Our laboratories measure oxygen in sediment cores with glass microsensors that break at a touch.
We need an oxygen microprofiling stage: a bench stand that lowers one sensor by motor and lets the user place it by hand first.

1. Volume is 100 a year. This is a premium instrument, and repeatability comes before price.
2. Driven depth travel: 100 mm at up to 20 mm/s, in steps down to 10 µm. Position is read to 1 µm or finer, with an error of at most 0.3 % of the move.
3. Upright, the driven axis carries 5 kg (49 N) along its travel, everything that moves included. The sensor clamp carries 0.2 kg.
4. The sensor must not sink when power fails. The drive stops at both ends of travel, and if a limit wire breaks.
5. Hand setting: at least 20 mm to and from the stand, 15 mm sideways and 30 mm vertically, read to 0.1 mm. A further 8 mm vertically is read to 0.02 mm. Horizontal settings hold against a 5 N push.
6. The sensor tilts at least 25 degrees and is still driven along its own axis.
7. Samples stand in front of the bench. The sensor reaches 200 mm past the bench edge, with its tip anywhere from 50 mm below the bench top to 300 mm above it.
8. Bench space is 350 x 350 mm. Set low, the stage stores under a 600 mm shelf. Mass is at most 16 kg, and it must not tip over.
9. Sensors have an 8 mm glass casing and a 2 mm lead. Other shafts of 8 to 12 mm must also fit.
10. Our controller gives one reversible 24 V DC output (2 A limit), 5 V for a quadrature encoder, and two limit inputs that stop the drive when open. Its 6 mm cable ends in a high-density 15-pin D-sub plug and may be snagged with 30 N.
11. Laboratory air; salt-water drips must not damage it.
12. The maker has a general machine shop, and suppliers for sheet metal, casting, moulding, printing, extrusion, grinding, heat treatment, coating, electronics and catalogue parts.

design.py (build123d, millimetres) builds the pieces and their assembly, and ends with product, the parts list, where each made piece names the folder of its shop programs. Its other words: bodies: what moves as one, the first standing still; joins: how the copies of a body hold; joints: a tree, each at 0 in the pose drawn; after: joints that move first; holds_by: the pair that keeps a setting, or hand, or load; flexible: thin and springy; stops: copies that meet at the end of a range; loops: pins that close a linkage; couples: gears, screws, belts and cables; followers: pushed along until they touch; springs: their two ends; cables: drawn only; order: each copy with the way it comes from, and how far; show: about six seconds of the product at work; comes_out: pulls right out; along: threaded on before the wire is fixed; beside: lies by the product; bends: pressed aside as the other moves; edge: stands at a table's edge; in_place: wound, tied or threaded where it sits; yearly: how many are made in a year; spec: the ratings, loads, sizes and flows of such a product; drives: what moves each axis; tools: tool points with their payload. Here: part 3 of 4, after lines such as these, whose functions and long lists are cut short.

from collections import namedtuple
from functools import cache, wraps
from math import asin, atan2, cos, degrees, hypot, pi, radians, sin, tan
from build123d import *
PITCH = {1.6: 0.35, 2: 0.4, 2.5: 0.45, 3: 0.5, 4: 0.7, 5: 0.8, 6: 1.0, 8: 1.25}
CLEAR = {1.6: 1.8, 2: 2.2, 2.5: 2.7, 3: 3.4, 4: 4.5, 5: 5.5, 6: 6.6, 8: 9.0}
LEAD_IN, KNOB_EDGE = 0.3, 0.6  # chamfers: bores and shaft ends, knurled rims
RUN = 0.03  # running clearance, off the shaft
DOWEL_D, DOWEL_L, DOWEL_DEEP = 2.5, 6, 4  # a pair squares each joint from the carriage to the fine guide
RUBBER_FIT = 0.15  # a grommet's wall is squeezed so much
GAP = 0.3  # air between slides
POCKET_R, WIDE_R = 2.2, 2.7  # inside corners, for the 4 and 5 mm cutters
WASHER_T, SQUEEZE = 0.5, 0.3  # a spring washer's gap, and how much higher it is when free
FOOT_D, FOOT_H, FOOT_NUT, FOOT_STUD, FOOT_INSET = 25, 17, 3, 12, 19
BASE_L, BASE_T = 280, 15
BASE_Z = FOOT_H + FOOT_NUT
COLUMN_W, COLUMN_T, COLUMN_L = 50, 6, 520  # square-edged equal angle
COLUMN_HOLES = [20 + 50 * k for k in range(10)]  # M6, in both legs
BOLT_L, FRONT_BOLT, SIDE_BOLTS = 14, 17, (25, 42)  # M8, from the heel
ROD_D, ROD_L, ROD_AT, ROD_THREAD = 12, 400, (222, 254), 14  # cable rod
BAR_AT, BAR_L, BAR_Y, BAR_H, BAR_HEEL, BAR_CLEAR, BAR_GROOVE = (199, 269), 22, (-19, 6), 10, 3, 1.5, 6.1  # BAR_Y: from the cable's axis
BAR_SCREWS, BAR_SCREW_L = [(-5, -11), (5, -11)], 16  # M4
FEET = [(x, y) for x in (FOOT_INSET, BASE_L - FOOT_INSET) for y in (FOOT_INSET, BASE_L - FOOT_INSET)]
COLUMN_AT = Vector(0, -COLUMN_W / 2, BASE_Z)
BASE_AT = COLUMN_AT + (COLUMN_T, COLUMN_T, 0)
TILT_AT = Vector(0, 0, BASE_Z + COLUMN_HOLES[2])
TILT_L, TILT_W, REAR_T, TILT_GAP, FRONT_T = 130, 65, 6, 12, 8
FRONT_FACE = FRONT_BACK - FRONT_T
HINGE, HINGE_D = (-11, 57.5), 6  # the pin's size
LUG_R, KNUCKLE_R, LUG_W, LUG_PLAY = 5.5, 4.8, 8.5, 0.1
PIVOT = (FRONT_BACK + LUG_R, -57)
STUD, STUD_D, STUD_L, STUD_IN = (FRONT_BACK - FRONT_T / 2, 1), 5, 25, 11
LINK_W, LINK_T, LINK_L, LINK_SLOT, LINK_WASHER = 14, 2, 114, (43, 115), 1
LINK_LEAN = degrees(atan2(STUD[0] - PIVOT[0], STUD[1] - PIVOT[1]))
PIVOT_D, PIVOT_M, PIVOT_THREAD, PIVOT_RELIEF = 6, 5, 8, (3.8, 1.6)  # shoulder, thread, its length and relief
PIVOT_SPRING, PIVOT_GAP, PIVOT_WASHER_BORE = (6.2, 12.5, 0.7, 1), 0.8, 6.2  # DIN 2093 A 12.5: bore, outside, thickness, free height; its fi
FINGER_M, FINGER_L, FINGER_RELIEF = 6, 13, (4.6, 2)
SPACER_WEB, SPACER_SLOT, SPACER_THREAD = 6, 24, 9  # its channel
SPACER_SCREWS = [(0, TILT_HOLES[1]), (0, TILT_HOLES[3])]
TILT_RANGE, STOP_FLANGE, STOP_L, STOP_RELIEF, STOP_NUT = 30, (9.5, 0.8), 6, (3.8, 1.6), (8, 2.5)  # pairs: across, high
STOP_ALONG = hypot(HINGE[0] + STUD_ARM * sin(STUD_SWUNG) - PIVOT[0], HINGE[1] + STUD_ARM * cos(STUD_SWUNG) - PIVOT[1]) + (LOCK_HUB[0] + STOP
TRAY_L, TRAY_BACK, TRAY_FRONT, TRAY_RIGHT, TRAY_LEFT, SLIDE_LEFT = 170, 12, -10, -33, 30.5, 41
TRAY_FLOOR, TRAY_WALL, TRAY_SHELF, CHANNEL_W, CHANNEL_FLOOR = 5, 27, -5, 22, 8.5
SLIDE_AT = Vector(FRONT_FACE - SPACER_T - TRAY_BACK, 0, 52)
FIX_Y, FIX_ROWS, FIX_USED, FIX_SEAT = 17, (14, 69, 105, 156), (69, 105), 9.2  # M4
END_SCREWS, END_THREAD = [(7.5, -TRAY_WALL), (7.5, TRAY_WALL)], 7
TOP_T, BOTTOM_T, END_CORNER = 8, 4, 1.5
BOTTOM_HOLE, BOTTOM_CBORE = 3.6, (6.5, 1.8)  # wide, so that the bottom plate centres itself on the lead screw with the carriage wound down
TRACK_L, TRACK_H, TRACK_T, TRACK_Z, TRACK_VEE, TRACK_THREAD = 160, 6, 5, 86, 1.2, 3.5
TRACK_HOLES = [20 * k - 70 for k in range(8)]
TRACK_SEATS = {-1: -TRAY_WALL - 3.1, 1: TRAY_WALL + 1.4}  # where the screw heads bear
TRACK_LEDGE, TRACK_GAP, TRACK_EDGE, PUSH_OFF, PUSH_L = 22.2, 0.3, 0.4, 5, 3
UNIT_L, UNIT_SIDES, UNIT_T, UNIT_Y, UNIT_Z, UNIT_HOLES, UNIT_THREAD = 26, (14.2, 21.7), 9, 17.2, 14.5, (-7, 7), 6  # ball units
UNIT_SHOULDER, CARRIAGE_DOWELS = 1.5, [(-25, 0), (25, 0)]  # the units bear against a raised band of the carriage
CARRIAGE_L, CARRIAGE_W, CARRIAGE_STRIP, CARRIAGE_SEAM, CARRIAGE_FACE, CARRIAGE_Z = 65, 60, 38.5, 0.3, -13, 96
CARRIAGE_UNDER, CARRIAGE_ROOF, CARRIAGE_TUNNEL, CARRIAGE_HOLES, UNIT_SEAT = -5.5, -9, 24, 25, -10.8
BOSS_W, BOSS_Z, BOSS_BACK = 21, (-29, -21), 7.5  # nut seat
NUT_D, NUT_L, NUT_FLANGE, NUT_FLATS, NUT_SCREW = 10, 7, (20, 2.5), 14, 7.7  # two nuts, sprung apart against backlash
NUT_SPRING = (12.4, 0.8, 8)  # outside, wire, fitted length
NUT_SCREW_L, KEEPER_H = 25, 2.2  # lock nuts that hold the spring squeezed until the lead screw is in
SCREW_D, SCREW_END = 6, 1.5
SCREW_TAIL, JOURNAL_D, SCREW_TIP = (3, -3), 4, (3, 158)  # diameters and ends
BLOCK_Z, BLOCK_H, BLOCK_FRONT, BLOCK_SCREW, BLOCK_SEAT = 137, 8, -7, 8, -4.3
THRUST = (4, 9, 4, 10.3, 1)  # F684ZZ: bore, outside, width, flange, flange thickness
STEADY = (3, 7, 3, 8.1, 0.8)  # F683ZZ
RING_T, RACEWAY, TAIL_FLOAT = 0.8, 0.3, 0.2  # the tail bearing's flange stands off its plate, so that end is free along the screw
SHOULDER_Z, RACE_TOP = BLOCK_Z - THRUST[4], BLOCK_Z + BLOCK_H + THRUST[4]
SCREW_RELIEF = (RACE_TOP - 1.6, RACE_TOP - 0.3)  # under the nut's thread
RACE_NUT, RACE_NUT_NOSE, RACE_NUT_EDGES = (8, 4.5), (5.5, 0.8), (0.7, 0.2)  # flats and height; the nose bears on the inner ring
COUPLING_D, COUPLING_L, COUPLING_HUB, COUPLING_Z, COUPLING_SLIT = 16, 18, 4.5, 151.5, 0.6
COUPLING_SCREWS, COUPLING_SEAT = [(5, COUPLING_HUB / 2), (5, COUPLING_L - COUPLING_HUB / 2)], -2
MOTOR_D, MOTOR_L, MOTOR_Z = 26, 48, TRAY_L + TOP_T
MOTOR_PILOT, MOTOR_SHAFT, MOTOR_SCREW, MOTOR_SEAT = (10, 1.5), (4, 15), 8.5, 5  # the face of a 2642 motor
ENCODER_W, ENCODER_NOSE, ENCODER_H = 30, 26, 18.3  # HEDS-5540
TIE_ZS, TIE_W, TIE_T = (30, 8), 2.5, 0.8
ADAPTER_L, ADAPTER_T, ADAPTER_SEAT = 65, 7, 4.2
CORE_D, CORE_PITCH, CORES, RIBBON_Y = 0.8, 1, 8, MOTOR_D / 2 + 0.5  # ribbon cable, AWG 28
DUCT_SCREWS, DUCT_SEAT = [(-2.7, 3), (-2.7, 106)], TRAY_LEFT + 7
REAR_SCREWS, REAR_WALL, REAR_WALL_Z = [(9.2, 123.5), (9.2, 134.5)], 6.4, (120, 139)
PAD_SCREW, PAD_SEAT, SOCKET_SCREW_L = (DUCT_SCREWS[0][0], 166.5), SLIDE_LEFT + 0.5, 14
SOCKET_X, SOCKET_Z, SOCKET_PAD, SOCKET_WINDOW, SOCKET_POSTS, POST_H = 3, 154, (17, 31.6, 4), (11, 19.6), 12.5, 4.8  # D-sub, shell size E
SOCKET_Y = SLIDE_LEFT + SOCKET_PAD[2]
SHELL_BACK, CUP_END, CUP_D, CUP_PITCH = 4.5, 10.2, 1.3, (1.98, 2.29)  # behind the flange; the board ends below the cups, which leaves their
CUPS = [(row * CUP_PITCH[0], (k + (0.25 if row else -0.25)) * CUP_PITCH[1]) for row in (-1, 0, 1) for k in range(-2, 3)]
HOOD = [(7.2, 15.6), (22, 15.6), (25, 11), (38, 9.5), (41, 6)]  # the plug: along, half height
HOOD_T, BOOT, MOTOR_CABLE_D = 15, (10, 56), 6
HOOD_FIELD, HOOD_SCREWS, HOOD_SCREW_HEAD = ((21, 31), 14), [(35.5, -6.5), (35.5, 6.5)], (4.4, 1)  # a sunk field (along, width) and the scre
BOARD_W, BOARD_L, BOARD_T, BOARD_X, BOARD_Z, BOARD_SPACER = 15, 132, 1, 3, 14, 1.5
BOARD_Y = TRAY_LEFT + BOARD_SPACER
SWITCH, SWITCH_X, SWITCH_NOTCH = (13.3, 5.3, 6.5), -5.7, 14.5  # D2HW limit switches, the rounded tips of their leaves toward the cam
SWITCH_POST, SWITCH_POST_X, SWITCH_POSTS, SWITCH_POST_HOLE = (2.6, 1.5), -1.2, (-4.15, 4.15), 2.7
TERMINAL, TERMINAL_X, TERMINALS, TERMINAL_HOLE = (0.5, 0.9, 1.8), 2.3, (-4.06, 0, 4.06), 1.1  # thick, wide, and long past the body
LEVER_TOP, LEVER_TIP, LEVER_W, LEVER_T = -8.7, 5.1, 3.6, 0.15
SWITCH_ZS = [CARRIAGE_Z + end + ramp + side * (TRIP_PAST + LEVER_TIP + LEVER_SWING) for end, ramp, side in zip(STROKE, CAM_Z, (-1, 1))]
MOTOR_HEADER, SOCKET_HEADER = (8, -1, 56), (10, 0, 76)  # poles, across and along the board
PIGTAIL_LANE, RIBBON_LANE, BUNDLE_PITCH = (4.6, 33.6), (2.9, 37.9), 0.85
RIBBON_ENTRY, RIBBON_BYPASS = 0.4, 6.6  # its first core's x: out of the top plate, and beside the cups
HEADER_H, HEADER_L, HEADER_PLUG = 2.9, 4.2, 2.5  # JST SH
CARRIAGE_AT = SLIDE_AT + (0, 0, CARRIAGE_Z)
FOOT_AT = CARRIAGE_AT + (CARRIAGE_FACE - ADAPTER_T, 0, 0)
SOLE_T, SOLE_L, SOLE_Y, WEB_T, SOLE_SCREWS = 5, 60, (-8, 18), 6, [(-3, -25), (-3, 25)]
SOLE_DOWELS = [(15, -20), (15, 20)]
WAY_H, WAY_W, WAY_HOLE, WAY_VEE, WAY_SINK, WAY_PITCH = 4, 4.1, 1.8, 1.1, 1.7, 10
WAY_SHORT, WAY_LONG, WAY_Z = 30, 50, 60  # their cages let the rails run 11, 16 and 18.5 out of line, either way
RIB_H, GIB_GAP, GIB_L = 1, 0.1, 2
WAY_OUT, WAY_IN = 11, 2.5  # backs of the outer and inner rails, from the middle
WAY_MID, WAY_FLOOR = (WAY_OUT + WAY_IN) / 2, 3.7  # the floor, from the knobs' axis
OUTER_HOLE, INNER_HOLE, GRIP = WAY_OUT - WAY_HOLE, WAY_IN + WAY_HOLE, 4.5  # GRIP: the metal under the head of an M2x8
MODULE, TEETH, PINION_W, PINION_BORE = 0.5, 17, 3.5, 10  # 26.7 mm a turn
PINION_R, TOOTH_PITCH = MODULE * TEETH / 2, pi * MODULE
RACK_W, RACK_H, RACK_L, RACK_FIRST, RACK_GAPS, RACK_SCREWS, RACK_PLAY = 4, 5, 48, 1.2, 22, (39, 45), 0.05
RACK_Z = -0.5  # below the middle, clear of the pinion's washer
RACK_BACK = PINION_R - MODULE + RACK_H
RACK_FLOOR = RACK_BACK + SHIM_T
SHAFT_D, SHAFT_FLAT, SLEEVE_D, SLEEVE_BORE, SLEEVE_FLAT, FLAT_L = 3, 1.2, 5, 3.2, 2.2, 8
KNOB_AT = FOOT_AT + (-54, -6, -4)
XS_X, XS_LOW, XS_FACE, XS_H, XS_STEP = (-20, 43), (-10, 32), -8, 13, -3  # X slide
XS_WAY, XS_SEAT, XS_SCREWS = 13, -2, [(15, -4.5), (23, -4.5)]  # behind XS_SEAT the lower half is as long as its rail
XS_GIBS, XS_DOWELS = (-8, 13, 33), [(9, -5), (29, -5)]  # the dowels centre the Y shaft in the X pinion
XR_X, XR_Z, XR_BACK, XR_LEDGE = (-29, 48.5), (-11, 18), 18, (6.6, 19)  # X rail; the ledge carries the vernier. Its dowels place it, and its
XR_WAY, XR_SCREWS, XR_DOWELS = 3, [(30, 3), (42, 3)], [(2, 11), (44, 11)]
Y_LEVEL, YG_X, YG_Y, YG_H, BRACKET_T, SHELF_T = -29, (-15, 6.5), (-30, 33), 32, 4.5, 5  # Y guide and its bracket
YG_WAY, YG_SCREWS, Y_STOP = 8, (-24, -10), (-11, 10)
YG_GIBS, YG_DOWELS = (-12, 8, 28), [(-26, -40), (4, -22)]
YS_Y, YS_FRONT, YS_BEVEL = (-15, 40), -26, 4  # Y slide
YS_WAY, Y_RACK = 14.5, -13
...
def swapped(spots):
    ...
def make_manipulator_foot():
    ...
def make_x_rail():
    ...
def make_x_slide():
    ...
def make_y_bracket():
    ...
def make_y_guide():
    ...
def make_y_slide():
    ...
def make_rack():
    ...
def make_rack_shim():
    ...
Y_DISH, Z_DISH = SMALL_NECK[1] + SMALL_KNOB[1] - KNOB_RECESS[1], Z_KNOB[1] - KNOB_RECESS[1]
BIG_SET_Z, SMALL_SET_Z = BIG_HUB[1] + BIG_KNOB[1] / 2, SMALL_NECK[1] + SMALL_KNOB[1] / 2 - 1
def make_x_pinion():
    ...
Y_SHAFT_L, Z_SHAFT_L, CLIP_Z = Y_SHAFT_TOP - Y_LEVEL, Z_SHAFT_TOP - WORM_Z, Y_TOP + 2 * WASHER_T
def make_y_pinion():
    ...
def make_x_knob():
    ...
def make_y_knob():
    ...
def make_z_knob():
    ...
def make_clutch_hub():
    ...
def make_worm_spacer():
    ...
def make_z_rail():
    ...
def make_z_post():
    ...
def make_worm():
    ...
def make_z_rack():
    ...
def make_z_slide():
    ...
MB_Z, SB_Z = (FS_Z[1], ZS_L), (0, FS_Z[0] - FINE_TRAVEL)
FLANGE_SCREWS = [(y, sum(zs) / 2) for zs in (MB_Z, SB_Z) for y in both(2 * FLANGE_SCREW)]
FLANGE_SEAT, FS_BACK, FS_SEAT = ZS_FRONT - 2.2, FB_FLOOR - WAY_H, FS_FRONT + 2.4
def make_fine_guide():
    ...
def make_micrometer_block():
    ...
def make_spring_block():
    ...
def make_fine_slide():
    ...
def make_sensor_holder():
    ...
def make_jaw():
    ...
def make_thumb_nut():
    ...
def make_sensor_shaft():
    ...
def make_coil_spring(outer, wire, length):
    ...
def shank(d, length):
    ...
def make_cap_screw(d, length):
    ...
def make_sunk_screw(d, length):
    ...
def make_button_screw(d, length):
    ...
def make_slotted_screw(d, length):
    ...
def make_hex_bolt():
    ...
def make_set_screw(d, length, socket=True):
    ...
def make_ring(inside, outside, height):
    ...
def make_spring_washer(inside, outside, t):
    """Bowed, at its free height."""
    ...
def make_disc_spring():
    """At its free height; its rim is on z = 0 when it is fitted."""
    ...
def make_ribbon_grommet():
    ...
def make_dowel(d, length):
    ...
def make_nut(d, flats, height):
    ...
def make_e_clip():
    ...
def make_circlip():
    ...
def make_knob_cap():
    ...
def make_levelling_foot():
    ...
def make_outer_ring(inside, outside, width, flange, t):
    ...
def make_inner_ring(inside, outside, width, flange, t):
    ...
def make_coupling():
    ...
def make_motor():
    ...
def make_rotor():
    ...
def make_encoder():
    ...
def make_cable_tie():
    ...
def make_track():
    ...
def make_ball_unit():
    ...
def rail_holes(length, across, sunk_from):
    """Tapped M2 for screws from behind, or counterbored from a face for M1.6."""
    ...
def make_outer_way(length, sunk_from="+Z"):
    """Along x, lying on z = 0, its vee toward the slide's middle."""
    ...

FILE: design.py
@piece
def make_inner_way(length, sunk_from=None):
    face, middle, nose = WAY_IN + WAY_W, WAY_H / 2, WAY_OUT - WAY_W + WAY_VEE - RUN
    with BuildPart() as p:
        prism("X", both(length), [(WAY_IN, 0), (face, 0), (face, middle - nose + face), (nose, middle), (face, middle + nose - face), (face, WAY_H), (WAY_IN, WAY_H)])
        rail_holes(length, INNER_HOLE, sunk_from)
    return p.part


@piece
def make_micrometer_body():
    (sleeve, length), stem = MIC_SLEEVE, MB_Z[1] - MB_Z[0]
    with BuildPart() as p:
        turned([(MIC_SPINDLE / 2 + RUN, 0), (MIC_STEM / 2 - LEAD_IN, 0), (MIC_STEM / 2, LEAD_IN), (MIC_STEM / 2, stem), (sleeve / 2, stem), (sleeve / 2, stem + length), (MIC_SPINDLE / 2, stem + length),
                (MIC_SPINDLE / 2, stem + 2), (MIC_SPINDLE / 2 + RUN, stem + 2)])
        with Locations(*[(-sleeve / 2, 0, stem + length - MIC_LAP - k) for k in range(FINE_TRAVEL + 1)]):
            Box(0.3, 2.5, 0.2, mode=CUT)
    return p.part


THIMBLE_Z = MB_Z[1] - MB_Z[0] + MIC_SLEEVE[1] - MIC_LAP


@piece
def make_micrometer_spindle():
    (d, length), (rim, rim_l), hollow = MIC_THIMBLE, MIC_GRIP, MIC_SLEEVE[0] / 2 + 0.1
    top, roof = THIMBLE_Z + length, THIMBLE_Z + MIC_LAP + FINE_TRAVEL + 1
    with BuildPart() as p:
        turned([(0, 0), (MIC_SPINDLE / 2, 0), (MIC_SPINDLE / 2, roof), (hollow, roof), (hollow, THIMBLE_Z), (hollow + 0.4, THIMBLE_Z), (d / 2, THIMBLE_Z + 4), (d / 2, top - rim_l), *grip(rim, top - rim_l, top, 0.4), (0, top)])
        flutes(rim, (top - rim_l, top))
        with Locations((0, 0, THIMBLE_Z + 1.2)):
            with PolarLocations(hollow + 1, 25):
                Box(1, 0.2, 2.4, mode=CUT)
    return p.part


@piece
def make_electrode():
    with BuildPart() as p:
        turned([(0, GLASS[0][1]), *GLASS, (0, GLASS[-1][1])])
    return p.part


@piece
def make_switch(side):
    """Its posts and terminals point to that side along y."""
    (length, width, height), (thick, wide, long) = SWITCH, TERMINAL
    with BuildPart() as p:
        block((SWITCH_X, SWITCH_X + height), both(width), both(length))
        with Locations(*[seat(Vector(), "+Y", side * (width + SWITCH_POST[1]) / 2, (SWITCH_POST_X, z)) for z in SWITCH_POSTS]):
            Cylinder(SWITCH_POST[0] / 2, SWITCH_POST[1])
        for z in TERMINALS:
            block((SWITCH_X + height, TERMINAL_X + thick / 2), both(thick), both(wide, z))
            block(both(thick, TERMINAL_X), (0, side * (width / 2 + long)), both(wide, z))
    return p.part


@piece
def make_switch_lever():
    root, top = -SWITCH[0] / 2, LEVER_TOP + LEVER_T
    path = [(SWITCH_X, root), (SWITCH_X, root + 3), (top, LEVER_TIP - 0.8), (top, LEVER_TIP), (top + 0.6, LEVER_TIP + 0.4)]
    with BuildPart() as p:
        prism("Y", both(LEVER_W), path + [(x - LEVER_T, z) for x, z in path[::-1]])
    return p.part


@piece
def make_header(poles):
    with BuildPart() as p:
        block(both(poles + 2), (0, HEADER_H), both(HEADER_L))
        block(both(poles + 1), (0.2, HEADER_H - 0.1), (0, HEADER_L / 2 + HEADER_PLUG))
    return p.part


def d_shell(span, grow=0.0, mode=Mode.ADD):
    w, long, short = 4.15 + grow, 8.5 + grow, 7.1 + grow
    prism("Y", span, [(-w, -long), (w, -short), (w, short), (-w, long)], 2, mode)


@piece
def make_socket():
    with BuildPart() as p:
        prism("Y", (0, 1), box_outline(both(12.5), both(30.8)), 1)
        d_shell((1, 7))
        prism("Y", (-SHELL_BACK, 0), box_outline(both(SOCKET_WINDOW[0] - 0.4), both(SOCKET_WINDOW[1] - 0.4)), POCKET_R)
        with Locations(*[seat(Vector(), "+Y", -(SHELL_BACK + CUP_END) / 2, at) for at in CUPS]):
            Cylinder(CUP_D / 2, CUP_END - SHELL_BACK)
        drill("+Y", 1, [(0, z) for z in both(2 * SOCKET_POSTS)], 3.1, 1, through=True)
    return p.part


@piece
def make_jack_post():
    with BuildPart() as p:
        hexagon(4.75, (0, POST_H))
        turned([*shank(3, 6), (1.5, 0), (0, 0)])
        drill("+Z", POST_H, [(0, 0)], 3, 4, flat=True)
    return p.part


@piece
def make_d_plug():
    with BuildPart() as p:
        prism("X", both(HOOD_T), [*[(y, -h) for y, h in HOOD], *[(y, h) for y, h in HOOD[::-1]]], 1)
        chamfer(p.faces().filter_by(Axis.X).edges(), 0.8)
        for side in (-1, 1):
            for y in (12, 15, 18):
                block((side * (HOOD_T / 2 - 0.4), side * HOOD_T), both(1.2, y), both(22), CUT)
            prism("X", (side * (HOOD_T / 2 - 0.4), side * HOOD_T), box_outline(HOOD_FIELD[0], both(HOOD_FIELD[1])), 2, CUT)
        (head, high), face = HOOD_SCREW_HEAD, -HOOD_T / 2
        with Locations(*[seat(Vector(), "-X", face, at) for at in HOOD_SCREWS]):
            Cone(head / 2, head / 2 - 0.5, high, align=(Align.CENTER, Align.CENTER, Align.MIN))
            with Locations((0, 0, high)):
                Box(0.6, 2.6, high, mode=CUT)
                Box(2.6, 0.6, high, mode=CUT)
        d_shell((1.1, HOOD[0][0]), 0.5)
        d_shell((1.1, HOOD[0][0]), 0.03, CUT)
        with Locations(Rot(-90, 0, 0)):
            with Locations(*[(0, z, 0) for z in both(2 * SOCKET_POSTS)]):
                for d, y0, y1 in ((3, 2.6, 1 + POST_H), (4, 1 + POST_H, 42), (5, 42, 49)):
                    with Locations((0, 0, (y0 + y1) / 2)):
                        Cylinder(d / 2, y1 - y0)
    return p.part


@piece
def make_boot():
    with BuildPart() as p:
        turned([(MOTOR_CABLE_D / 2, HOOD[-1][0]), (BOOT[0] / 2, HOOD[-1][0]), (BOOT[0] / 2, BOOT[1] - 6), (MOTOR_CABLE_D / 2 + 1, BOOT[1]), (MOTOR_CABLE_D / 2, BOOT[1])])
    return p.part


@piece
def make_sensor_plug():
    with BuildPart() as p:
        turned([(0, 0), (2.5, 0), (4, 12), (6, 12), (6, 34), (4.5, 34), (4.5, 44), (0, 44)])
    return p.part


# ================================================================ places

SIDES = (("-Y", -1), ("+Y", 1))
OVER = Rot(180, 0, 0)
MOTOR_AT = SLIDE_AT + (0, 0, MOTOR_Z)
SOCKET_AT = SLIDE_AT + (SOCKET_X, SOCKET_Y, SOCKET_Z)
BOARD_TOP = BOARD_Y + BOARD_T
SWITCH_PLACES = [Pos(SLIDE_AT + (0, BOARD_TOP + SWITCH[1] / 2, z)) * turn for z, turn in zip(SWITCH_ZS, (Rot(), OVER))]
WORM_AT = Z_AT + (WORM_X, 0, 0)
MIC_AT = Z_AT + (MIC_X, 0, MB_Z[0])
SENSOR_AT = Z_AT + (*SENSOR_XY, SENSOR_Z)
TIP_AT = SENSOR_AT + (0, 0, GLASS[-1][1])
CABLE_AT = BASE_AT + (*BAR_AT, BASE_T + BAR_GROOVE / 2)  # the cable's axis in its clamp
FAR_PLUG = Location(Plane(MOTOR_PLUG_AT, x_dir=(0, 0, -1), z_dir=(0, -1, 0)))
LINK_Y = TILT_W / 2 + LINK_WASHER
ALONG_LINK = [sin(radians(LINK_LEAN)), 0, cos(radians(LINK_LEAN))]
LINK_PLACES = [Plane(TILT_AT + spot(f, s * LINK_Y, PIVOT), x_dir=tuple(ALONG_LINK), z_dir=OUT[f]).location for f, s in SIDES]
RACK_PLACES = [Plane(KNOB_AT + (XR_X[0], PINION_R, RACK_Z), x_dir=(1, 0, 0), z_dir=(0, -1, 0)).location,
               Plane(KNOB_AT + (-PINION_R, Y_RACK, Y_LEVEL + RACK_Z), x_dir=(0, 1, 0), z_dir=(1, 0, 0)).location]
DOWELLED = {  # the pieces that hold a pair of dowels: origin, face, level, spots
    "Carriage": (CARRIAGE_AT, "-X", CARRIAGE_FACE, CARRIAGE_DOWELS), "Adapter": (FOOT_AT, "-X", 0, SOLE_DOWELS), "X rail": (KNOB_AT, "+Y", XR_BACK, XR_DOWELS),
    "X slide": (KNOB_AT, "-Z", -XS_H, XS_DOWELS), "Y guide": (KNOB_AT, "+X", YG_X[1], YG_DOWELS), "Y slide": (KNOB_AT, "-X", YS_FRONT, YS_DOWELS),
    "Z slide": (Z_AT, "-X", ZS_FRONT, ZS_DOWELS), "Z rail": (Z_AT, "-X", ZR_PAD, POST_DOWELS),
}


def meshed(first_gap, toward):
    """The angle of a pinion that has a tooth in the rack's nearest gap."""
    return toward - degrees(((first_gap + TOOTH_PITCH / 2) % TOOTH_PITCH - TOOTH_PITCH / 2) / PINION_R)


X_TURN, Y_TURN = meshed(XR_X[0] + RACK_FIRST, 90), meshed(Y_RACK + RACK_FIRST, 180) - 4 * 360 / TEETH
WORM_TURN = 360 * (WORM_Z - Z_RACK_Z - Z_RACK_FIRST) / WORM_LEAD


def about(origin, z, turn=0):
    return Pos(origin + (0, 0, z)) * Rot(0, 0, turn)


def ways(origin, along, up):
    """The two rails of a kind in one slide."""
    return [Location(Plane(origin, x_dir=OUT[along] * side, z_dir=OUT[up])) for side in (1, -1)]


def set_screw_at(z, flat, length=8):
    return seat(Vector(), "+X", flat + length, (0, z))


def header_at(header):
    return SLIDE_AT + (BOARD_X + header[1], BOARD_TOP, BOARD_Z + header[2])


if __name__ == "__main__":
    m2x8, m16x6, way_seat = make_cap_screw(2, 8), make_cap_screw(1.6, 6), WAY_H - WAY_SINK
    nylon3, gib_screw, gib_top = make_ring(3.2, 7, WASHER_T), make_set_screw(2, GIB_L), WAY_OUT + GIB_L
    assembly = Compound(children=[
        Pos(BASE_AT) * make_base_plate(),  # Base plate-1
        *[Pos(BASE_AT + (x, y, -BASE_Z)) * make_levelling_foot() for x, y in FEET],  # Levelling foot
        *[Pos(BASE_AT + (x, y, -FOOT_NUT)) * make_nut(6, 10, FOOT_NUT) for x, y in FEET],  # Foot nut

        Pos(COLUMN_AT) * make_column(),  # Column-1
        seat(COLUMN_AT, "-X", 0, (FRONT_BOLT, BASE_T / 2)) * make_hex_bolt(),  # Column bolt-1
        *[seat(COLUMN_AT, "-Y", 0, (x, BASE_T / 2)) * make_hex_bolt() for x in SIDE_BOLTS],  # Column bolt
        Pos(BASE_AT + (*ROD_AT, BASE_T)) * make_cable_rod(),  # Cable rod-1
        seat(BASE_AT, "-Z", 0, ROD_AT) * make_sunk_screw(6, 25),  # Rod screw-1
        Pos(BASE_AT + (*BAR_AT, BASE_T)) * make_cable_clamp(),  # Cable clamp-1
        *[seat(BASE_AT + (*BAR_AT, BASE_T), "+Z", BAR_H, at) * make_cap_screw(4, BAR_SCREW_L) for at in BAR_SCREWS],  # Cable clamp screw

        Pos(TILT_AT) * make_rear_plate(),  # Rear tilt plate-1
        seat(TILT_AT, "-X", -REAR_T, (0, 0)) * make_finger_bolt(),  # Finger bolt-1
        seat(TILT_AT, "+Y", -TILT_W / 2, HINGE) * make_dowel(HINGE_D, TILT_W),  # Hinge pin-1
        Pos(TILT_AT) * make_front_plate(),  # Front tilt plate-1
        *[seat(TILT_AT, f, s * TILT_W / 2, PIVOT) * make_ring(PIVOT_WASHER_BORE, 2 * LUG_R, LINK_WASHER) for f, s in SIDES],  # Pivot washer
        *[seat(TILT_AT, f, s * TILT_W / 2, STUD) * make_ring(5.3, 10, LINK_WASHER) for f, s in SIDES],  # Link washer
        *[place * make_link() for place in LINK_PLACES],  # Link
        LINK_PLACES[1] * Pos(STOP_ALONG, 0, 0) * OVER * make_tilt_stop(),  # Tilt stop-1
        LINK_PLACES[1] * Pos(STOP_ALONG, 0, LINK_T) * Rot(0, 0, 30) * make_nut(STUD_D, *STOP_NUT),  # Tilt stop nut-1
        *[seat(TILT_AT, f, s * (LINK_Y + LINK_T), PIVOT) * make_disc_spring() for f, s in SIDES],  # Pivot spring
        *[seat(TILT_AT, f, s * TILT_W / 2, PIVOT) * make_pivot_screw() for f, s in SIDES],  # Pivot screw
        *[seat(TILT_AT, f, s * (TILT_W / 2 + STUD_L - STUD_IN), STUD) * make_set_screw(STUD_D, STUD_L) for f, s in SIDES],  # Lock stud
        *[seat(TILT_AT, f, s * (LINK_Y + LINK_T), STUD) * make_lock_nut() for f, s in SIDES],  # Lock nut
        Pos(TILT_AT + (FRONT_FACE, 0, 0)) * make_spacer(),  # Spacer-1
        *[seat(TILT_AT, "-X", FRONT_FACE - SPACER_WEB, at) * make_cap_screw(4, 12) for at in SPACER_SCREWS],  # Spacer screw

        Pos(SLIDE_AT) * make_tray(),  # Tray-1
        *[seat(SLIDE_AT, "-X", FIX_SEAT, (y, z)) * make_cap_screw(4, 10) for y in both(2 * FIX_Y) for z in FIX_USED],  # Tray screw
        *[about(SLIDE_AT, TRACK_Z) * turn * make_track() for turn in (OVER, Rot())],  # Track
        *[about(CARRIAGE_AT, z) * turn * make_ball_unit() for turn in (OVER, Rot()) for z in both(2 * UNIT_Z)],  # Ball unit
        *[seat(SLIDE_AT, "-Y", TRACK_SEATS[-1], (0, TRACK_Z + z)) * make_cap_screw(2, 6) for z in TRACK_HOLES],  # Right track screw
        *[seat(SLIDE_AT, "+Y", TRACK_SEATS[1], (0, TRACK_Z + z)) * make_cap_screw(2, 4) for z in TRACK_HOLES],  # Left track screw
        *[seat(SLIDE_AT, "+Y", TRAY_WALL + PUSH_L, at) * make_set_screw(2, PUSH_L) for at in PUSH_SCREWS],  # Track set screw
        Pos(CARRIAGE_AT) * make_carriage(),  # Carriage-1
        *[seat(CARRIAGE_AT, "-X", UNIT_SEAT, at) * make_cap_screw(2, 10) for at in UNIT_SCREWS],  # Unit screw
        about(CARRIAGE_AT, BOSS_Z[0]) * make_drive_nut(),  # Drive nut-1
        about(CARRIAGE_AT, BOSS_Z[1] + NUT_SPRING[2]) * OVER * make_drive_nut(),  # Drive nut-2
        about(CARRIAGE_AT, BOSS_Z[1]) * make_coil_spring(*NUT_SPRING),  # Nut spring-1
        *[seat(CARRIAGE_AT, "-Z", BOSS_Z[0] - NUT_FLANGE[1], (0, y)) * make_cap_screw(2, NUT_SCREW_L) for y in both(2 * NUT_SCREW)],  # Nut screw
        *[seat(CARRIAGE_AT, "+Z", BOSS_Z[1] + NUT_SPRING[2] + NUT_FLANGE[1] + GAP, (0, y)) * make_nut(2, 4, KEEPER_H) for y in both(2 * NUT_SCREW)],  # Keeper nut
        Pos(SLIDE_AT) * make_lead_screw(),  # Lead screw-1
        about(SLIDE_AT, BLOCK_Z) * make_bearing_block(),  # Bearing block-1
        *[seat(SLIDE_AT, "-X", BLOCK_SEAT, (y, BLOCK_Z + BLOCK_H / 2)) * make_cap_screw(2, 16) for y in both(2 * BLOCK_SCREW)],  # Block screw
        *[place * make_outer_ring(*THRUST) for place in (about(SLIDE_AT, BLOCK_Z), about(SLIDE_AT, BLOCK_Z + BLOCK_H) * OVER)],  # Thrust bearing outer ring
        *[place * make_inner_ring(*THRUST) for place in (about(SLIDE_AT, BLOCK_Z), about(SLIDE_AT, BLOCK_Z + BLOCK_H) * OVER)],  # Thrust bearing inner ring
        about(SLIDE_AT, SHOULDER_Z + THRUST[2]) * make_bearing_spacer(),  # Bearing spacer-1
        about(SLIDE_AT, RACE_TOP) * make_bearing_nut(),  # Bearing nut-1
        about(SLIDE_AT, COUPLING_Z) * make_coupling(),  # Coupling-1
        *[seat(SLIDE_AT + (0, 0, COUPLING_Z), "-X", COUPLING_SEAT, at) * m16x6 for at in COUPLING_SCREWS],  # Coupling screw
        about(SLIDE_AT, -BOTTOM_T) * make_bottom_plate(),  # Bottom plate-1
        about(SLIDE_AT, TAIL_FLOAT) * OVER * make_outer_ring(*STEADY),  # Tail bearing outer ring-1
        about(SLIDE_AT, TAIL_FLOAT) * OVER * make_inner_ring(*STEADY),  # Tail bearing inner ring-1
        *[seat(SLIDE_AT, "-Z", BOTTOM_CBORE[1] - BOTTOM_T, at) * make_button_screw(3, 8) for at in END_SCREWS],  # Bottom screw
        about(SLIDE_AT, TRAY_L) * make_top_plate(),  # Top plate-1
        about(SLIDE_AT, TRAY_L) * make_ribbon_grommet(),  # Ribbon grommet-1
        *[seat(SLIDE_AT, "+Z", MOTOR_Z, at) * make_sunk_screw(3, 14) for at in END_SCREWS],  # Top screw
        Pos(MOTOR_AT) * make_motor(),  # Motor-1
        Pos(MOTOR_AT) * make_rotor(),  # Motor rotor-1
        about(MOTOR_AT, MOTOR_L) * make_encoder(),  # Encoder-1
        *[seat(MOTOR_AT, "-Z", -MOTOR_SEAT, (0, y)) * m2x8 for y in both(2 * MOTOR_SCREW)],  # Motor screw
        *[about(MOTOR_AT, z - TIE_W / 2) * make_cable_tie() for z in TIE_ZS],  # Cable tie

        Plane(SLIDE_AT + (BOARD_X, BOARD_Y, BOARD_Z), x_dir=(1, 0, 0), z_dir=(0, 1, 0)).location * make_limit_board(),  # Limit board-1
        *[seat(SLIDE_AT, "+Y", TRAY_LEFT, at) * make_ring(CLEAR[2], 4, BOARD_SPACER) for at in BOARD_SCREWS],  # Board spacer
        *[seat(SLIDE_AT, "+Y", BOARD_TOP, at) * make_cap_screw(2, 6) for at in BOARD_SCREWS],  # Board screw
        SWITCH_PLACES[0] * make_switch(-1),  # Limit switch-1
        SWITCH_PLACES[1] * make_switch(1),  # Upper limit switch-1
        SWITCH_PLACES[0] * make_switch_lever(),  # Switch lever-1
        SWITCH_PLACES[1] * make_switch_lever(),  # Upper switch lever-1
        Pos(header_at(MOTOR_HEADER)) * make_header(MOTOR_HEADER[0]),  # Motor connector-1
        Pos(header_at(SOCKET_HEADER)) * make_header(SOCKET_HEADER[0]),  # Socket connector-1
        Pos(SLIDE_AT) * make_duct(),  # Side cover-1
        *[seat(SLIDE_AT, "+Y", DUCT_SEAT, at) * make_cap_screw(2, 10) for at in DUCT_SCREWS],  # Cover screw
        *[seat(SLIDE_AT, "+Y", level, at) * make_cap_screw(2, SOCKET_SCREW_L) for level, spots in ((DUCT_SEAT, REAR_SCREWS), (PAD_SEAT, [PAD_SCREW])) for at in spots],  # Long cover screw
        Pos(SOCKET_AT) * make_socket(),  # Socket-1
        *[seat(SOCKET_AT, "+Y", 1, (0, z)) * make_jack_post() for z in both(2 * SOCKET_POSTS)],  # Jack post
        *[place * make_d_plug() for place in (Pos(SOCKET_AT), FAR_PLUG)],  # D plug
        *[place * Rot(-90, 0, 0) * make_boot() for place in (Pos(SOCKET_AT), FAR_PLUG)],  # Plug boot

        Pos(FOOT_AT) * make_adapter(),  # Adapter-1
        *[seat(FOOT_AT, "-X", ADAPTER_SEAT, at) * make_cap_screw(4, 10) for at in ADAPTER_SCREWS],  # Adapter screw
        Pos(FOOT_AT) * make_manipulator_foot(),  # Manipulator foot-1
        *[seat(FOOT_AT, "-X", -SOLE_T, at) * make_cap_screw(4, 10) for at in SOLE_SCREWS],  # Foot screw
        *[seat(FOOT_AT, "+Y", SOLE_Y[1], at) * make_cap_screw(4, 14) for at in WEB_SCREWS],  # Web screw
        *[seat(origin, face, level, at) * Pos(0, 0, -DOWEL_L / 2) * make_dowel(DOWEL_D, DOWEL_L) for origin, face, level, spots in DOWELLED.values() for at in spots],  # Dowel

        Pos(KNOB_AT) * make_x_rail(),  # X rail-1
        Pos(KNOB_AT) * make_x_slide(),  # X slide-1
        Pos(KNOB_AT) * make_y_bracket(),  # Y bracket-1
        Pos(KNOB_AT) * make_y_guide(),  # Y guide-1
        Pos(KNOB_AT) * make_y_slide(),  # Y slide-1
        *[seat(KNOB_AT, "+X", YG_X[1] + BRACKET_T, (y, Y_LEVEL)) * make_cap_screw(3, 10) for y in YG_SCREWS],  # Bracket screw
        *[seat(KNOB_AT, "-Z", Y_TOP - SHELF_T, at) * make_cap_screw(3, 10) for at in XS_SCREWS],  # Bracket screw
        *[place * make_rack() for place in RACK_PLACES],  # Rack
        *[place * Pos(0, 0, PINION_R - RACK_FLOOR) * make_rack_shim() for place in RACK_PLACES],  # Rack shim
        seat(KNOB_AT, "+Y", RACK_BACK + GRIP, (X_RACK_SCREWS[1], RACK_Z)) * m2x8,  # Rack screw-1
        *[seat(KNOB_AT, "-X", -RACK_BACK - GRIP, (y, Y_LEVEL + RACK_Z)) * m2x8 for y in Y_RACK_SCREWS],  # Rack screw
        *[seat(Z_AT, "-X", Z_RACK_BACK - GRIP, (0, z)) * m2x8 for z in Z_RACK_SCREWS],  # Rack screw
        seat(KNOB_AT, "+Y", RACK_BACK + GRIP, (X_RACK_SCREWS[0], RACK_Z)) * make_cap_screw(2, 12),  # Stop screw-1
        seat(KNOB_AT, "-Z", Y_BOTTOM, Y_STOP) * m2x8,  # Y stop screw-1

        *[place * make_outer_way(WAY_LONG) for place in ways(KNOB_AT + (XS_WAY, WAY_FLOOR, 0), "+X", "+Y")],  # Outer way
        *[place * make_outer_way(WAY_LONG, None) for place in ways(KNOB_AT + (-WAY_FLOOR, YG_WAY, Y_LEVEL), "+Y", "-X")],  # Y outer way
        *[place * make_inner_way(WAY_LONG) for place in ways(KNOB_AT + (XR_WAY, WAY_FLOOR, 0), "+X", "+Y")],  # Inner way
        *[place * make_inner_way(WAY_LONG, "-Z") for place in ways(KNOB_AT + (-WAY_FLOOR, YS_WAY, Y_LEVEL), "+Y", "-X")],  # Y inner way
        *[place * make_outer_way(WAY_Z) for place in ways(Z_AT + (ZS_LEDGE, 0, ZS_WAY), "+Z", "+X")],  # Z outer way
        *[place * make_inner_way(WAY_Z) for place in ways(Z_AT + (ZS_LEDGE, 0, ZR_WAY), "+Z", "+X")],  # Z inner way
        *[place * make_outer_way(WAY_SHORT) for place in ways(Z_AT + (FB_FLOOR, 0, FINE_WAY), "+Z", "-X")],  # Fine outer way
        *[place * make_inner_way(WAY_SHORT) for place in ways(Z_AT + (FB_FLOOR, 0, FINE_WAY), "+Z", "-X")],  # Fine inner way
        *[seat(KNOB_AT, "+Y", WAY_FLOOR + way_seat, at) * m16x6 for at in pairs(XS_WAY_HOLES, OUTER_HOLE)],  # Outer way screw
        *[seat(Z_AT, "+X", ZS_LEDGE + way_seat, at) * m16x6 for at in swapped(pairs(ZS_WAY_HOLES, OUTER_HOLE))],  # Outer way screw
        *[seat(Z_AT, "-X", FB_FLOOR - way_seat, at) * m16x6 for at in swapped(pairs(FINE_WAY_HOLES, OUTER_HOLE))],  # Outer way screw
        *[seat(KNOB_AT, "+Y", WAY_TOP + GRIP, at) * m2x8 for at in pairs(XR_WAY_HOLES, INNER_HOLE)],  # Inner way screw
        *[seat(Z_AT, "+X", ZR_BACK, at) * m2x8 for at in swapped(pairs(ZR_WAY_HOLES, INNER_HOLE))],  # Inner way screw
        *[seat(Z_AT, "-X", FS_SEAT, at) * m2x8 for at in swapped(pairs(FINE_WAY_HOLES, INNER_HOLE))],  # Inner way screw
        *[seat(KNOB_AT, "+X", GRIP - WAY_FLOOR, at) * m2x8 for at in pairs(YG_WAY_HOLES, OUTER_HOLE, Y_LEVEL)],  # Y outer way screw
        *[seat(KNOB_AT, "+X", way_seat - WAY_TOP, at) * m16x6 for at in pairs(YS_WAY_HOLES, INNER_HOLE, Y_LEVEL)],  # Y inner way screw
        *[seat(KNOB_AT, "+Z", gib_top, at) * gib_screw for at in X_GIB_SCREWS],  # Gib screw
        *[seat(KNOB_AT, "-Z", Y_LEVEL - gib_top, at) * gib_screw for at in Y_GIB_SCREWS],  # Gib screw
        *[seat(Z_AT, "+Y", gib_top, at) * gib_screw for at in Z_GIB_SCREWS + FINE_GIB_SCREWS],  # Gib screw

        about(KNOB_AT, 0, X_TURN) * make_x_pinion(),  # X pinion-1
        about(KNOB_AT, PINION_W / 2) * make_ring(5.2, 9.5, WASHER_T),  # X thrust washer-1
        about(KNOB_AT, XS_H) * make_ring(5.2, 12, WASHER_T),  # X friction washer-1
        about(KNOB_AT, XS_H + WASHER_T) * make_spring_washer(5.2, 11, 0.35),  # X wave washer-1
        about(KNOB_AT, BIG_KNOB_Z, X_TURN) * make_x_knob(),  # X knob-1
        about(KNOB_AT, Y_LEVEL, Y_TURN) * make_y_pinion(),  # Y pinion-1
        about(KNOB_AT, CLIP_Z) * make_e_clip(),  # Y clip-1
        about(KNOB_AT, SMALL_KNOB_Z, Y_TURN) * make_y_knob(),  # Y knob-1
        about(KNOB_AT, Y_SHOULDER - WASHER_T) * nylon3,  # Friction washer-1
        about(KNOB_AT, Y_TOP) * make_ring(*Y_BRAKE, WASHER_T),  # Y friction washer-1
        about(WORM_AT, ZS_L) * nylon3,  # Friction washer-2
        about(WORM_AT, Z_KNOB_Z) * make_e_clip(),  # Z clip-1
        about(WORM_AT, POST_Z - WASHER_T) * make_ring(*WORM_SPACER[:2], WASHER_T),  # Worm washer-1
        about(KNOB_AT, Y_TOP + WASHER_T) * make_spring_washer(*Y_BRAKE, 0.3),  # Y wave washer-1
        about(WORM_AT, WORM_Z + WORM_L) * make_worm_spacer(),  # Worm spacer-1
        about(WORM_AT, Z_KNOB_Z, WORM_TURN) * make_clutch_hub(),  # Clutch hub-1
        *[about(WORM_AT, Z_KNOB_Z + z) * make_ring(*CLUTCH_WASHER, WASHER_T) for z in (HUB[1], WEB_Z[1])],  # Clutch washer
        about(WORM_AT, Z_KNOB_Z + HUB_CLIP_Z - WASHER_T) * make_spring_washer(*CLUTCH_WASHER, CLUTCH_SPRING_T),  # Z wave washer-1
        about(WORM_AT, Z_KNOB_Z + HUB_CLIP_Z) * make_circlip(),  # Clutch clip-1
        *[place * make_knob_cap() for place in (about(KNOB_AT, SMALL_KNOB_Z + Y_DISH), about(WORM_AT, Z_KNOB_Z + Z_DISH))],  # Knob cap
        about(KNOB_AT, BIG_KNOB_Z, X_TURN) * set_screw_at(BIG_SET_Z, SLEEVE_FLAT) * make_set_screw(2.5, 8),  # Knob screw-1
        about(KNOB_AT, SMALL_KNOB_Z, Y_TURN) * set_screw_at(SMALL_SET_Z, SHAFT_FLAT) * make_set_screw(2.5, 8),  # Knob screw-2
        about(WORM_AT, Z_KNOB_Z, WORM_TURN) * set_screw_at(HUB_SET_Z, SHAFT_FLAT, HUB_SET_L) * make_set_screw(2.5, HUB_SET_L),  # Hub screw-1

        Pos(Z_AT) * make_z_rail(),  # Z rail-1
        *[seat(Z_AT, "-X", ZR_SEAT, (0, z)) * make_cap_screw(2.5, 14) for z in ZR_SCREWS],  # Z rail screw
        Pos(Z_AT) * make_z_post(),  # Z post-1
        *[seat(Z_AT, "+X", ZR_BACK, (0, z)) * m2x8 for z in POST_SCREWS],  # Post screw
        about(WORM_AT, WORM_Z, WORM_TURN) * make_worm(),  # Worm-1
        about(WORM_AT, Z_KNOB_Z, WORM_TURN) * make_z_knob(),  # Z knob-1
        Pos(Z_AT) * make_z_slide(),  # Z slide-1
        Plane(WORM_AT + (-WORM_D / 2, 0, Z_RACK_Z), x_dir=(0, 0, 1), z_dir=(1, 0, 0)).location * make_z_rack(),  # Z rack-1

        Pos(Z_AT) * make_fine_guide(),  # Fine guide-1
        *[seat(Z_AT, "-X", FB_SEAT, (0, z)) * make_cap_screw(2.5, 6) for z in FB_SCREWS],  # Fine guide screw
        Pos(Z_AT) * make_micrometer_block(),  # Micrometer block-1
        Pos(Z_AT) * make_spring_block(),  # Spring block-1
        *[seat(Z_AT, "+X", FLANGE_SEAT, at) * make_cap_screw(2, 6) for at in FLANGE_SCREWS],  # End block screw
        Pos(Z_AT) * make_fine_slide(),  # Fine slide-1
        Pos(Z_AT + (FINE_SPRING_X, 0, PLUG_L)) * make_coil_spring(*FINE_SPRING, FS_Z[0] + FINE_BORE[1] - PLUG_L),  # Fine spring-1
        seat(Z_AT, "-Z", 0, (FINE_SPRING_X, 0)) * make_set_screw(PLUG_M, PLUG_L),  # Spring plug-1
        about(MIC_AT, 0, 45) * make_micrometer_body(),  # Micrometer body-1
        Pos(MIC_AT) * make_micrometer_spindle(),  # Micrometer spindle-1
        seat(Z_AT, "-Y", MB_SEAT - MB_W / 2, (MB_SCREW, sum(MB_Z) / 2)) * make_slotted_screw(2, 10),  # Micrometer screw-1

        Pos(Z_AT) * make_sensor_holder(),  # Sensor holder-1
        *[seat(Z_AT, "-X", FS_FRONT - HOLDER_T, at) * m2x8 for at in HOLDER_SCREWS],  # Holder screw
        seat(Z_AT, "-X", FS_FRONT - CLAMP_STUD, (0, CLAMP_MID)) * make_set_screw(CLAMP_M, CLAMP_STUD, False),  # Clamp stud-1
        Pos(Z_AT) * make_jaw(),  # Jaw-1
        seat(Z_AT, "-X", CLAMP_FACE + HEEL_SEAT[1] - HEEL_SCREW, (HEEL_Y, CLAMP_MID)) * make_set_screw(CLAMP_M, HEEL_SCREW),  # Heel screw-1
        seat(Z_AT, "-X", JAW_X - JAW_T, (0, CLAMP_MID)) * make_thumb_nut(),  # Thumb nut-1
        Pos(SENSOR_AT) * make_sensor_shaft(),  # Sensor shaft-1
        Pos(SENSOR_AT) * make_electrode(),  # Glass electrode-1
        about(SENSOR_AT, SENSOR_L - 7) * make_ring(LEAD_D, LEAD_BORE + 2 * RUBBER_FIT, 10),  # Lead grommet-1
        seat(SENSOR_PLUG_AT, "+X", 0, (0, 0)) * make_sensor_plug(),  # Sensor plug-1
    ])

# ================================================================ product

ALU, STAINLESS, GEAR_STEEL, STEEL = "aluminium 6061-T6", "stainless steel 303", "stainless steel 420", "mild steel S235"
BLACK, BRIGHT = "black anodised", "aluminium"


def made(name, material=ALU, finish=BLACK, **more):
    return {name: {"folder": name.lower().replace(" ", "_"), "material": material, "finish": finish, **more}}


def bought(name, what, finish="stainless steel", **more):
    return {name: {"bought": what, "finish": finish, **more}}


def thread(male, d, start, end, pitch=None):
    return {"male": male, "d": d, "pitch": pitch or PITCH[d], "from": list(start), "to": list(end)}


def copies(name, first=1, last=None):
    return [f"{name}-{k}" for k in range(first, (last or first) + 1)]


def one(*names):
    return [f"{name}-1" for name in names]


def put(what, way=None, travel=25):
    step = {"put": [what] if isinstance(what, str) else what}
    return step | {"from": OUT[way] if isinstance(way, str) else way, "travel": travel} if way else step


def radial(angle):
    return [cos(radians(angle)), sin(radians(angle)), 0]


def group(name, steps, way, travel):
    return [{"group": name, "steps": steps}, put("@" + name, way, travel)]


def way_threads(length, across=INNER_HOLE):
    return [thread(False, 2, (x, across, WAY_H), (x, across, 0)) for x in way_holes(length)]


def gib_screws(*slides):
    owners = [slide for slide, row in zip(("X", "Y", "Z", "Fine"), (XS_GIBS, YG_GIBS, ZS_GIBS, FINE_GIBS)) for _ in row]
    return [f"Gib screw-{k}" for k, slide in enumerate(owners, 1) if slide in slides]


def way_screws(rail, *slides):
    """The screws of the "Outer" or "Inner" rails of the X, Z or fine slide."""
    rows = {"Outer": (XS_WAY_HOLES, ZS_WAY_HOLES, FINE_WAY_HOLES), "Inner": (XR_WAY_HOLES, ZR_WAY_HOLES, FINE_WAY_HOLES)}[rail]
    owners = [slide for slide, holes in zip(("X", "Z", "Fine"), rows) for _ in pairs(holes, 0)]
    return [f"{rail} way screw-{k}" for k, slide in enumerate(owners, 1) if slide in slides]


def laid_ways(slide, way):
    outer, inner = ("Outer way", "Inner way") if slide == "X" else (f"{slide} outer way", f"{slide} inner way")
    return [put([f"{outer}-{k}", f"{inner}-{k}"], way, 30) for k in (1, 2)]


def way_steps(slide, way, gib_way):
    """Lays in the two ways of the X, Z or fine slide, screws their outer rails down and runs the gib screws in."""
    return [*laid_ways(slide, way), put(way_screws("Outer", slide), way), put(gib_screws(slide), gib_way, 6)]


def dowels(*holders):
    return [f"Dowel-{2 * list(DOWELLED).index(name) + k}" for name in holders for k in (1, 2)]


def dowelled(name):
    """Starts a group with a piece, and presses its dowels in."""
    return [put(f"{name}-1"), put(dowels(name), DOWELLED[name][1], 15)]


def cores(count):
    return [CORE_PITCH * (k - (count - 1) / 2) for k in range(count)]

def core(k, x):
    """One core of the ribbon to the board: four come from the motor's brush cap, four from the encoder's underside. In the cover they lie in two layers."""
    y, groove, plug = RIBBON_Y, TRAY_L + 1.2, header_at(MOTOR_HEADER) + (x, HEADER_H / 2, HEADER_L / 2 + HEADER_PLUG)
    aside, above = (BUNDLE_PITCH * n for n in divmod(k, 2))
    start = [(MOTOR_AT + (x, y - 2.5, MOTOR_L - 3), "+Y")] if x < 0 else [(MOTOR_AT + (x, ENCODER_NOSE - 1.5, MOTOR_L + 3), "-Z"), (MOTOR_AT + (x, 19, MOTOR_L - 5.5), "-Y")]
    down = [(RIBBON_ENTRY, TRAY_L - 1.5), *[(RIBBON_BYPASS, z) for z in both(5 * CUP_PITCH[1], SOCKET_Z)[::-1]], (RIBBON_LANE[0], REAR_WALL_Z[1]), (RIBBON_LANE[0], BOARD_Z + SOCKET_HEADER[2])]
    points = [*start, (MOTOR_AT + (x, y, MOTOR_L - 11), "-Z"), (MOTOR_AT + (x, y, -2), "-Z"), (SLIDE_AT + (x, y + 5, groove), "+Y"), (SLIDE_AT + (RIBBON_ENTRY + aside, RIBBON_LANE[1] - 4, groove + above + 1), "+Y"),
              *[(SLIDE_AT + (first + aside, RIBBON_LANE[1] + above, z), "-Z") for first, z in down], (plug, "-Z")]
    return {"d": CORE_D, "finish": "grey plastic", "through": [["head", at, OUT[way]] for at, way in points]}


def pigtail(k, x):
    """One core from the board up the duct, past the cover's boss and the upper switch, and round into its cup."""
    plug, (cup_x, cup_z) = header_at(SOCKET_HEADER) + (x, HEADER_H / 2, HEADER_L / 2 + HEADER_PLUG), CUPS[k - SOCKET_HEADER[0]]
    lane_x, lane_y = (first + BUNDLE_PITCH * n for first, n in zip(PIGTAIL_LANE, divmod(k, 5)))
    run = [(lane_y, DUCT_SCREWS[1][1]), (lane_y, REAR_WALL_Z[1]), (SOCKET_Y - CUP_END - 3, SOCKET_Z + cup_z - 3)]
    points = [(plug, "+Z"), *[(SLIDE_AT + (lane_x, y, z), "+Z") for y, z in run], (SOCKET_AT + (cup_x, -CUP_END, cup_z), "+Y")]
    return {"d": CORE_D, "finish": "grey plastic", "through": [["head", at, OUT[way]] for at, way in points]}


MOTOR = "brushed DC motor 26 mm, 24 V 1 A, 32 mNm, with optical encoder 500 lines (2642 with HEDS-5540)"
GUIDE = "recirculating ball linear guide, V track 160 long with two ball units, stainless steel"
WAYS, Z_WAYS, FINE_WAYS = (f"crossed roller linear guide, size 1, {length} long, stainless steel" for length in (WAY_LONG, WAY_Z, WAY_SHORT))
Y_OUTER_SCREWS, Y_INNER_SCREWS = copies("Y outer way screw", 1, 2 * len(YG_WAY_HOLES)), copies("Y inner way screw", 1, 2 * len(YS_WAY_HOLES))
MICROMETER, THRUST_NAME, STEADY_NAME = "micrometer head 10 mm, 0.01 mm, stem 8", "flanged ball bearing F684ZZ 4x9x4", "flanged ball bearing F683ZZ 3x7x3"
LOWER_SWITCH, UPPER_SWITCH = (f"microswitch D2HW-{kind} with leaf lever and short posts, operating point within 0.5 mm, 24 V 1 A" for kind in ("EL261DL", "ER261DR"))
SWITCHES, CABLE_PLUG = [one("Limit switch", "Switch lever"), one("Upper limit switch", "Upper switch lever")], "D-sub HD15 cable plug with metal hood, cable clamp and boot, 3 A"
PER_DEGREE = 2 * pi * PINION_R / 360
HINGE_AT, UP = TILT_AT + (HINGE[0], 0, HINGE[1]), [0, 0, 1]
PIVOTS, STUDS = ([TILT_AT + spot(f, s * (LINK_Y + LINK_T / 2), at) for f, s in SIDES] for at in (PIVOT, STUD))

product = {
    "name": "Oxygen microprofiling stage",
    "yearly": 100,
    "pieces": {
        **made("Base plate", STEEL, "black paint"), **made("Column", STEEL, "black paint", threads=[thread(False, 6, (0, COLUMN_W / 2, COLUMN_HOLES[2]), (COLUMN_T, COLUMN_W / 2, COLUMN_HOLES[2]))]),
        **made("Cable rod"), **made("Cable clamp"), **made("Front tilt plate"), **made("Spacer"), **made("Link", "stainless steel 304", "stainless steel"),
        **made("Rear tilt plate", threads=[thread(False, PIVOT_M, spot(f, s * TILT_W / 2, PIVOT), spot(f, s * (TILT_W / 2 - LUG_W), PIVOT)) for f, s in SIDES]),
        **made("Finger bolt", STAINLESS, "stainless steel", threads=[thread(True, FINGER_M, (0, 0, -FINGER_RELIEF[1]), (0, 0, -FINGER_L))]),
        **made("Pivot screw", "brass C360", "nickel", threads=[thread(True, PIVOT_M, (0, 0, -PIVOT_RELIEF[1]), (0, 0, -PIVOT_THREAD))]),
        **made("Lock nut", ALU, BRIGHT), **made("Tray"), **made("Top plate"), **made("Bottom plate"), **made("Side cover"), **made("Carriage"), **made("Bearing block"), **made("Adapter"),
        **made("Lead screw", "stainless steel 304", "stainless steel",
               threads=[thread(True, SCREW_D, (0, 0, SCREW_END), (0, 0, SHOULDER_Z)), thread(True, JOURNAL_D, (0, 0, SCREW_RELIEF[1]), (0, 0, RACE_TOP + RACE_NUT[1]))]),
        **made("Drive nut", "phosphor bronze", "bronze", threads=[thread(False, SCREW_D, (0, 0, -NUT_FLANGE[1]), (0, 0, NUT_L))]),
        **made("Bearing nut", "brass C360", "nickel", threads=[thread(False, JOURNAL_D, (0, 0, 0), (0, 0, RACE_NUT[1]))]),
        **made("Nut spring", "stainless steel 304", "stainless steel"), **made("Fine spring", "stainless steel 304", "stainless steel"),
        **made("Limit board", "FR4", "green plastic"),
        **made("Manipulator foot"), **made("X rail"), **made("X slide"), **made("Y bracket"), **made("Y guide"), **made("Y slide"), **made("Z rail"), **made("Z slide"),
        **made("Fine guide"), **made("Fine slide"), **made("Sensor holder"), **made("Jaw"), **made("Sensor shaft"),
        **made("Z post", ALU, BRIGHT), **made("Micrometer block", ALU, BRIGHT), **made("Spring block", ALU, BRIGHT),
        **made("X knob", ALU, BRIGHT), **made("Y knob", ALU, BRIGHT), **made("Z knob", ALU, BRIGHT), **made("Thumb nut", ALU, BRIGHT),
        **made("Rack", "brass C360", "brass"), **made("Z rack", "brass C360", "brass"), **made("Rack shim", "stainless steel 430", "stainless steel"),
        **made("X pinion", GEAR_STEEL, "stainless steel"), **made("Y pinion", GEAR_STEEL, "stainless steel"), **made("Worm", GEAR_STEEL, "stainless steel"),
        **made("Tilt stop", STAINLESS, "stainless steel", threads=[thread(True, STUD_D, (0, 0, -STOP_RELIEF[1]), (0, 0, -STOP_L))]), **made("Bearing spacer", STAINLESS, "stainless steel"),
        **made("Worm spacer", STAINLESS, "stainless steel"), **made("Clutch hub", "brass C360", "brass"),

        **bought("Motor", MOTOR, "dark grey paint", grams=84, threads=[thread(False, 2, (0, y, 0), (0, y, 4)) for y in both(2 * MOTOR_SCREW)]),
        **bought("Motor rotor", MOTOR, "steel", grams=30), **bought("Encoder", MOTOR, "#303236 plastic", grams=18),
        **bought("Coupling", "bellows coupling 16 x 18, clamping hubs, bores 3 and 4, 0.4 Nm", grams=9,
                 threads=[thread(False, 1.6, (COUPLING_SLIT / 2, *at), (6, *at)) for at in COUPLING_SCREWS]),
        **bought("Track", GUIDE, grams=35, threads=[thread(False, 2, (0, TRAY_WALL, z), (0, TRAY_WALL - TRACK_THREAD, z)) for z in TRACK_HOLES]),
        **bought("Ball unit", GUIDE, grams=12, threads=[thread(False, 2, (CARRIAGE_UNDER, UNIT_Y, z), (CARRIAGE_UNDER + UNIT_THREAD, UNIT_Y, z)) for z in UNIT_HOLES]),
        **bought("Thrust bearing outer ring", THRUST_NAME, grams=0.7), **bought("Thrust bearing inner ring", THRUST_NAME, grams=0.5),
        **bought("Tail bearing outer ring", STEADY_NAME, grams=0.3), **bought("Tail bearing inner ring", STEADY_NAME, grams=0.2),
        **bought("Outer way", WAYS, grams=5), **bought("Inner way", WAYS, grams=6, threads=way_threads(WAY_LONG)),
        **bought("Y outer way", WAYS, grams=5, threads=way_threads(WAY_LONG, OUTER_HOLE)), **bought("Y inner way", WAYS, grams=6),
        **bought("Z outer way", Z_WAYS, grams=6), **bought("Z inner way", Z_WAYS, grams=7, threads=way_threads(WAY_Z)),
        **bought("Fine outer way", FINE_WAYS, grams=3), **bought("Fine inner way", FINE_WAYS, grams=3.5, threads=way_threads(WAY_SHORT)),
        **bought("Micrometer body", MICROMETER, grams=9, threads=[thread(False, MIC_SPINDLE, (0, 0, THIMBLE_Z - 14), (0, 0, THIMBLE_Z + MIC_LAP), MIC_PITCH)]),
        **bought("Micrometer spindle", MICROMETER, grams=19, threads=[thread(True, MIC_SPINDLE, (0, 0, THIMBLE_Z - 4), (0, 0, THIMBLE_Z + MIC_LAP + FINE_TRAVEL), MIC_PITCH)]),
        **bought("Glass electrode", "Clark oxygen microelectrode in its glass casing, tip 50 um", "clear", material="glass", grams=5),
        **bought("Limit switch", LOWER_SWITCH, "black plastic", grams=0.5), **bought("Switch lever", LOWER_SWITCH, material="stainless spring steel 301", flexible=True),
        **bought("Upper limit switch", UPPER_SWITCH, "black plastic", grams=0.5), **bought("Upper switch lever", UPPER_SWITCH, material="stainless spring steel 301", flexible=True),
        **bought("Motor connector", "JST SH connector 8 poles, header with keyed plug, 1 A a pole", "white plastic", grams=0.3),
        **bought("Socket connector", "JST SH connector 10 poles, header with keyed plug, 1 A a pole", "white plastic", grams=0.4),
        **bought("Socket", "D-sub HD15 panel socket with solder cups, 3 A", "nickel", grams=6),
        **bought("Jack post", "D-sub jack post M3x6", "nickel", grams=0.8, threads=[thread(True, 3, (0, 0, 0), (0, 0, -6)), thread(False, 3, (0, 0, POST_H), (0, 0, POST_H - 4))]),
        **bought("D plug", CABLE_PLUG, "nickel", grams=38, threads=[thread(True, 3, (0, 1 + POST_H, z), (0, 2.6, z)) for z in both(2 * SOCKET_POSTS)]),
        **bought("Plug boot", CABLE_PLUG, "#e6dcc3 plastic", grams=1), **bought("Sensor plug", "coaxial push-pull cable plug, size 1", "chrome", grams=15),
        **bought("Cable tie", "cable tie 2.5 x 100", "#303236 plastic", material="PA6", grams=0.3, flexible=True),
        **bought("Levelling foot", "levelling foot 25 x 17, rubber, with stud M6x12", "black rubber", grams=18, threads=[thread(True, 6, (0, 0, FOOT_H), (0, 0, FOOT_H + FOOT_STUD))]),
        **bought("Board spacer", "nylon spacer 2.2 x 4 x 1.5", "white plastic", material="PA6"),
        **bought("X thrust washer", "nylon washer 5.2 x 9.5 x 0.5", "white plastic", material="PA6"), **bought("X friction washer", "nylon washer 5.2 x 12 x 0.5", "white plastic", material="PA6"),
        **bought("Worm washer", "nylon washer 3.3 x 5.5 x 0.5", "white plastic", material="PA6"), **bought("Friction washer", "NYLON M3", "white plastic"), **bought("Link washer", "NYLON M5", "white plastic"),
        **bought("Pivot washer", "nylon washer 6.2 x 11 x 1", "white plastic", material="PA6"), **bought("Y friction washer", "nylon washer 3.2 x 9.5 x 0.5", "white plastic", material="PA6"),
        **{f"{axis} wave washer": {"bought": "single-wave spring washer " + size, "finish": "stainless steel", "material": "stainless spring steel 301", "flexible": True}
           for axis, size in (("X", "5.2 x 11 x 0.35, 43 N"), ("Y", "3.2 x 9.5 x 0.3, 46 N"), ("Z", "6.2 x 13 x 0.35, 31 N"))},
        **bought("Pivot spring", "disc spring DIN 2093 A 12.5 x 6.2 x 0.7, 600 N at a height of 0.8", material="stainless spring steel 301", flexible=True),
        **bought("Clutch washer", "nylon washer 6.2 x 13 x 0.5", "white plastic", material="PA6"), **bought("Clutch clip", "external circlip DIN 471, 6 x 0.7", material="stainless spring steel 301", flexible=True), **bought("Hub screw", "ISO4026 M2.5x5"),
        **bought("Knob cap", "self-adhesive cover disc 15.8 x 0.3", "black plastic", material="PC"),
        **bought("Ribbon grommet", "oval rubber grommet for a slot 11 x 6", "black rubber", material="rubber"), **bought("Lead grommet", "rubber grommet sleeve 10 long, for a 2 mm lead in a 5 mm bore", "black rubber", material="rubber"),
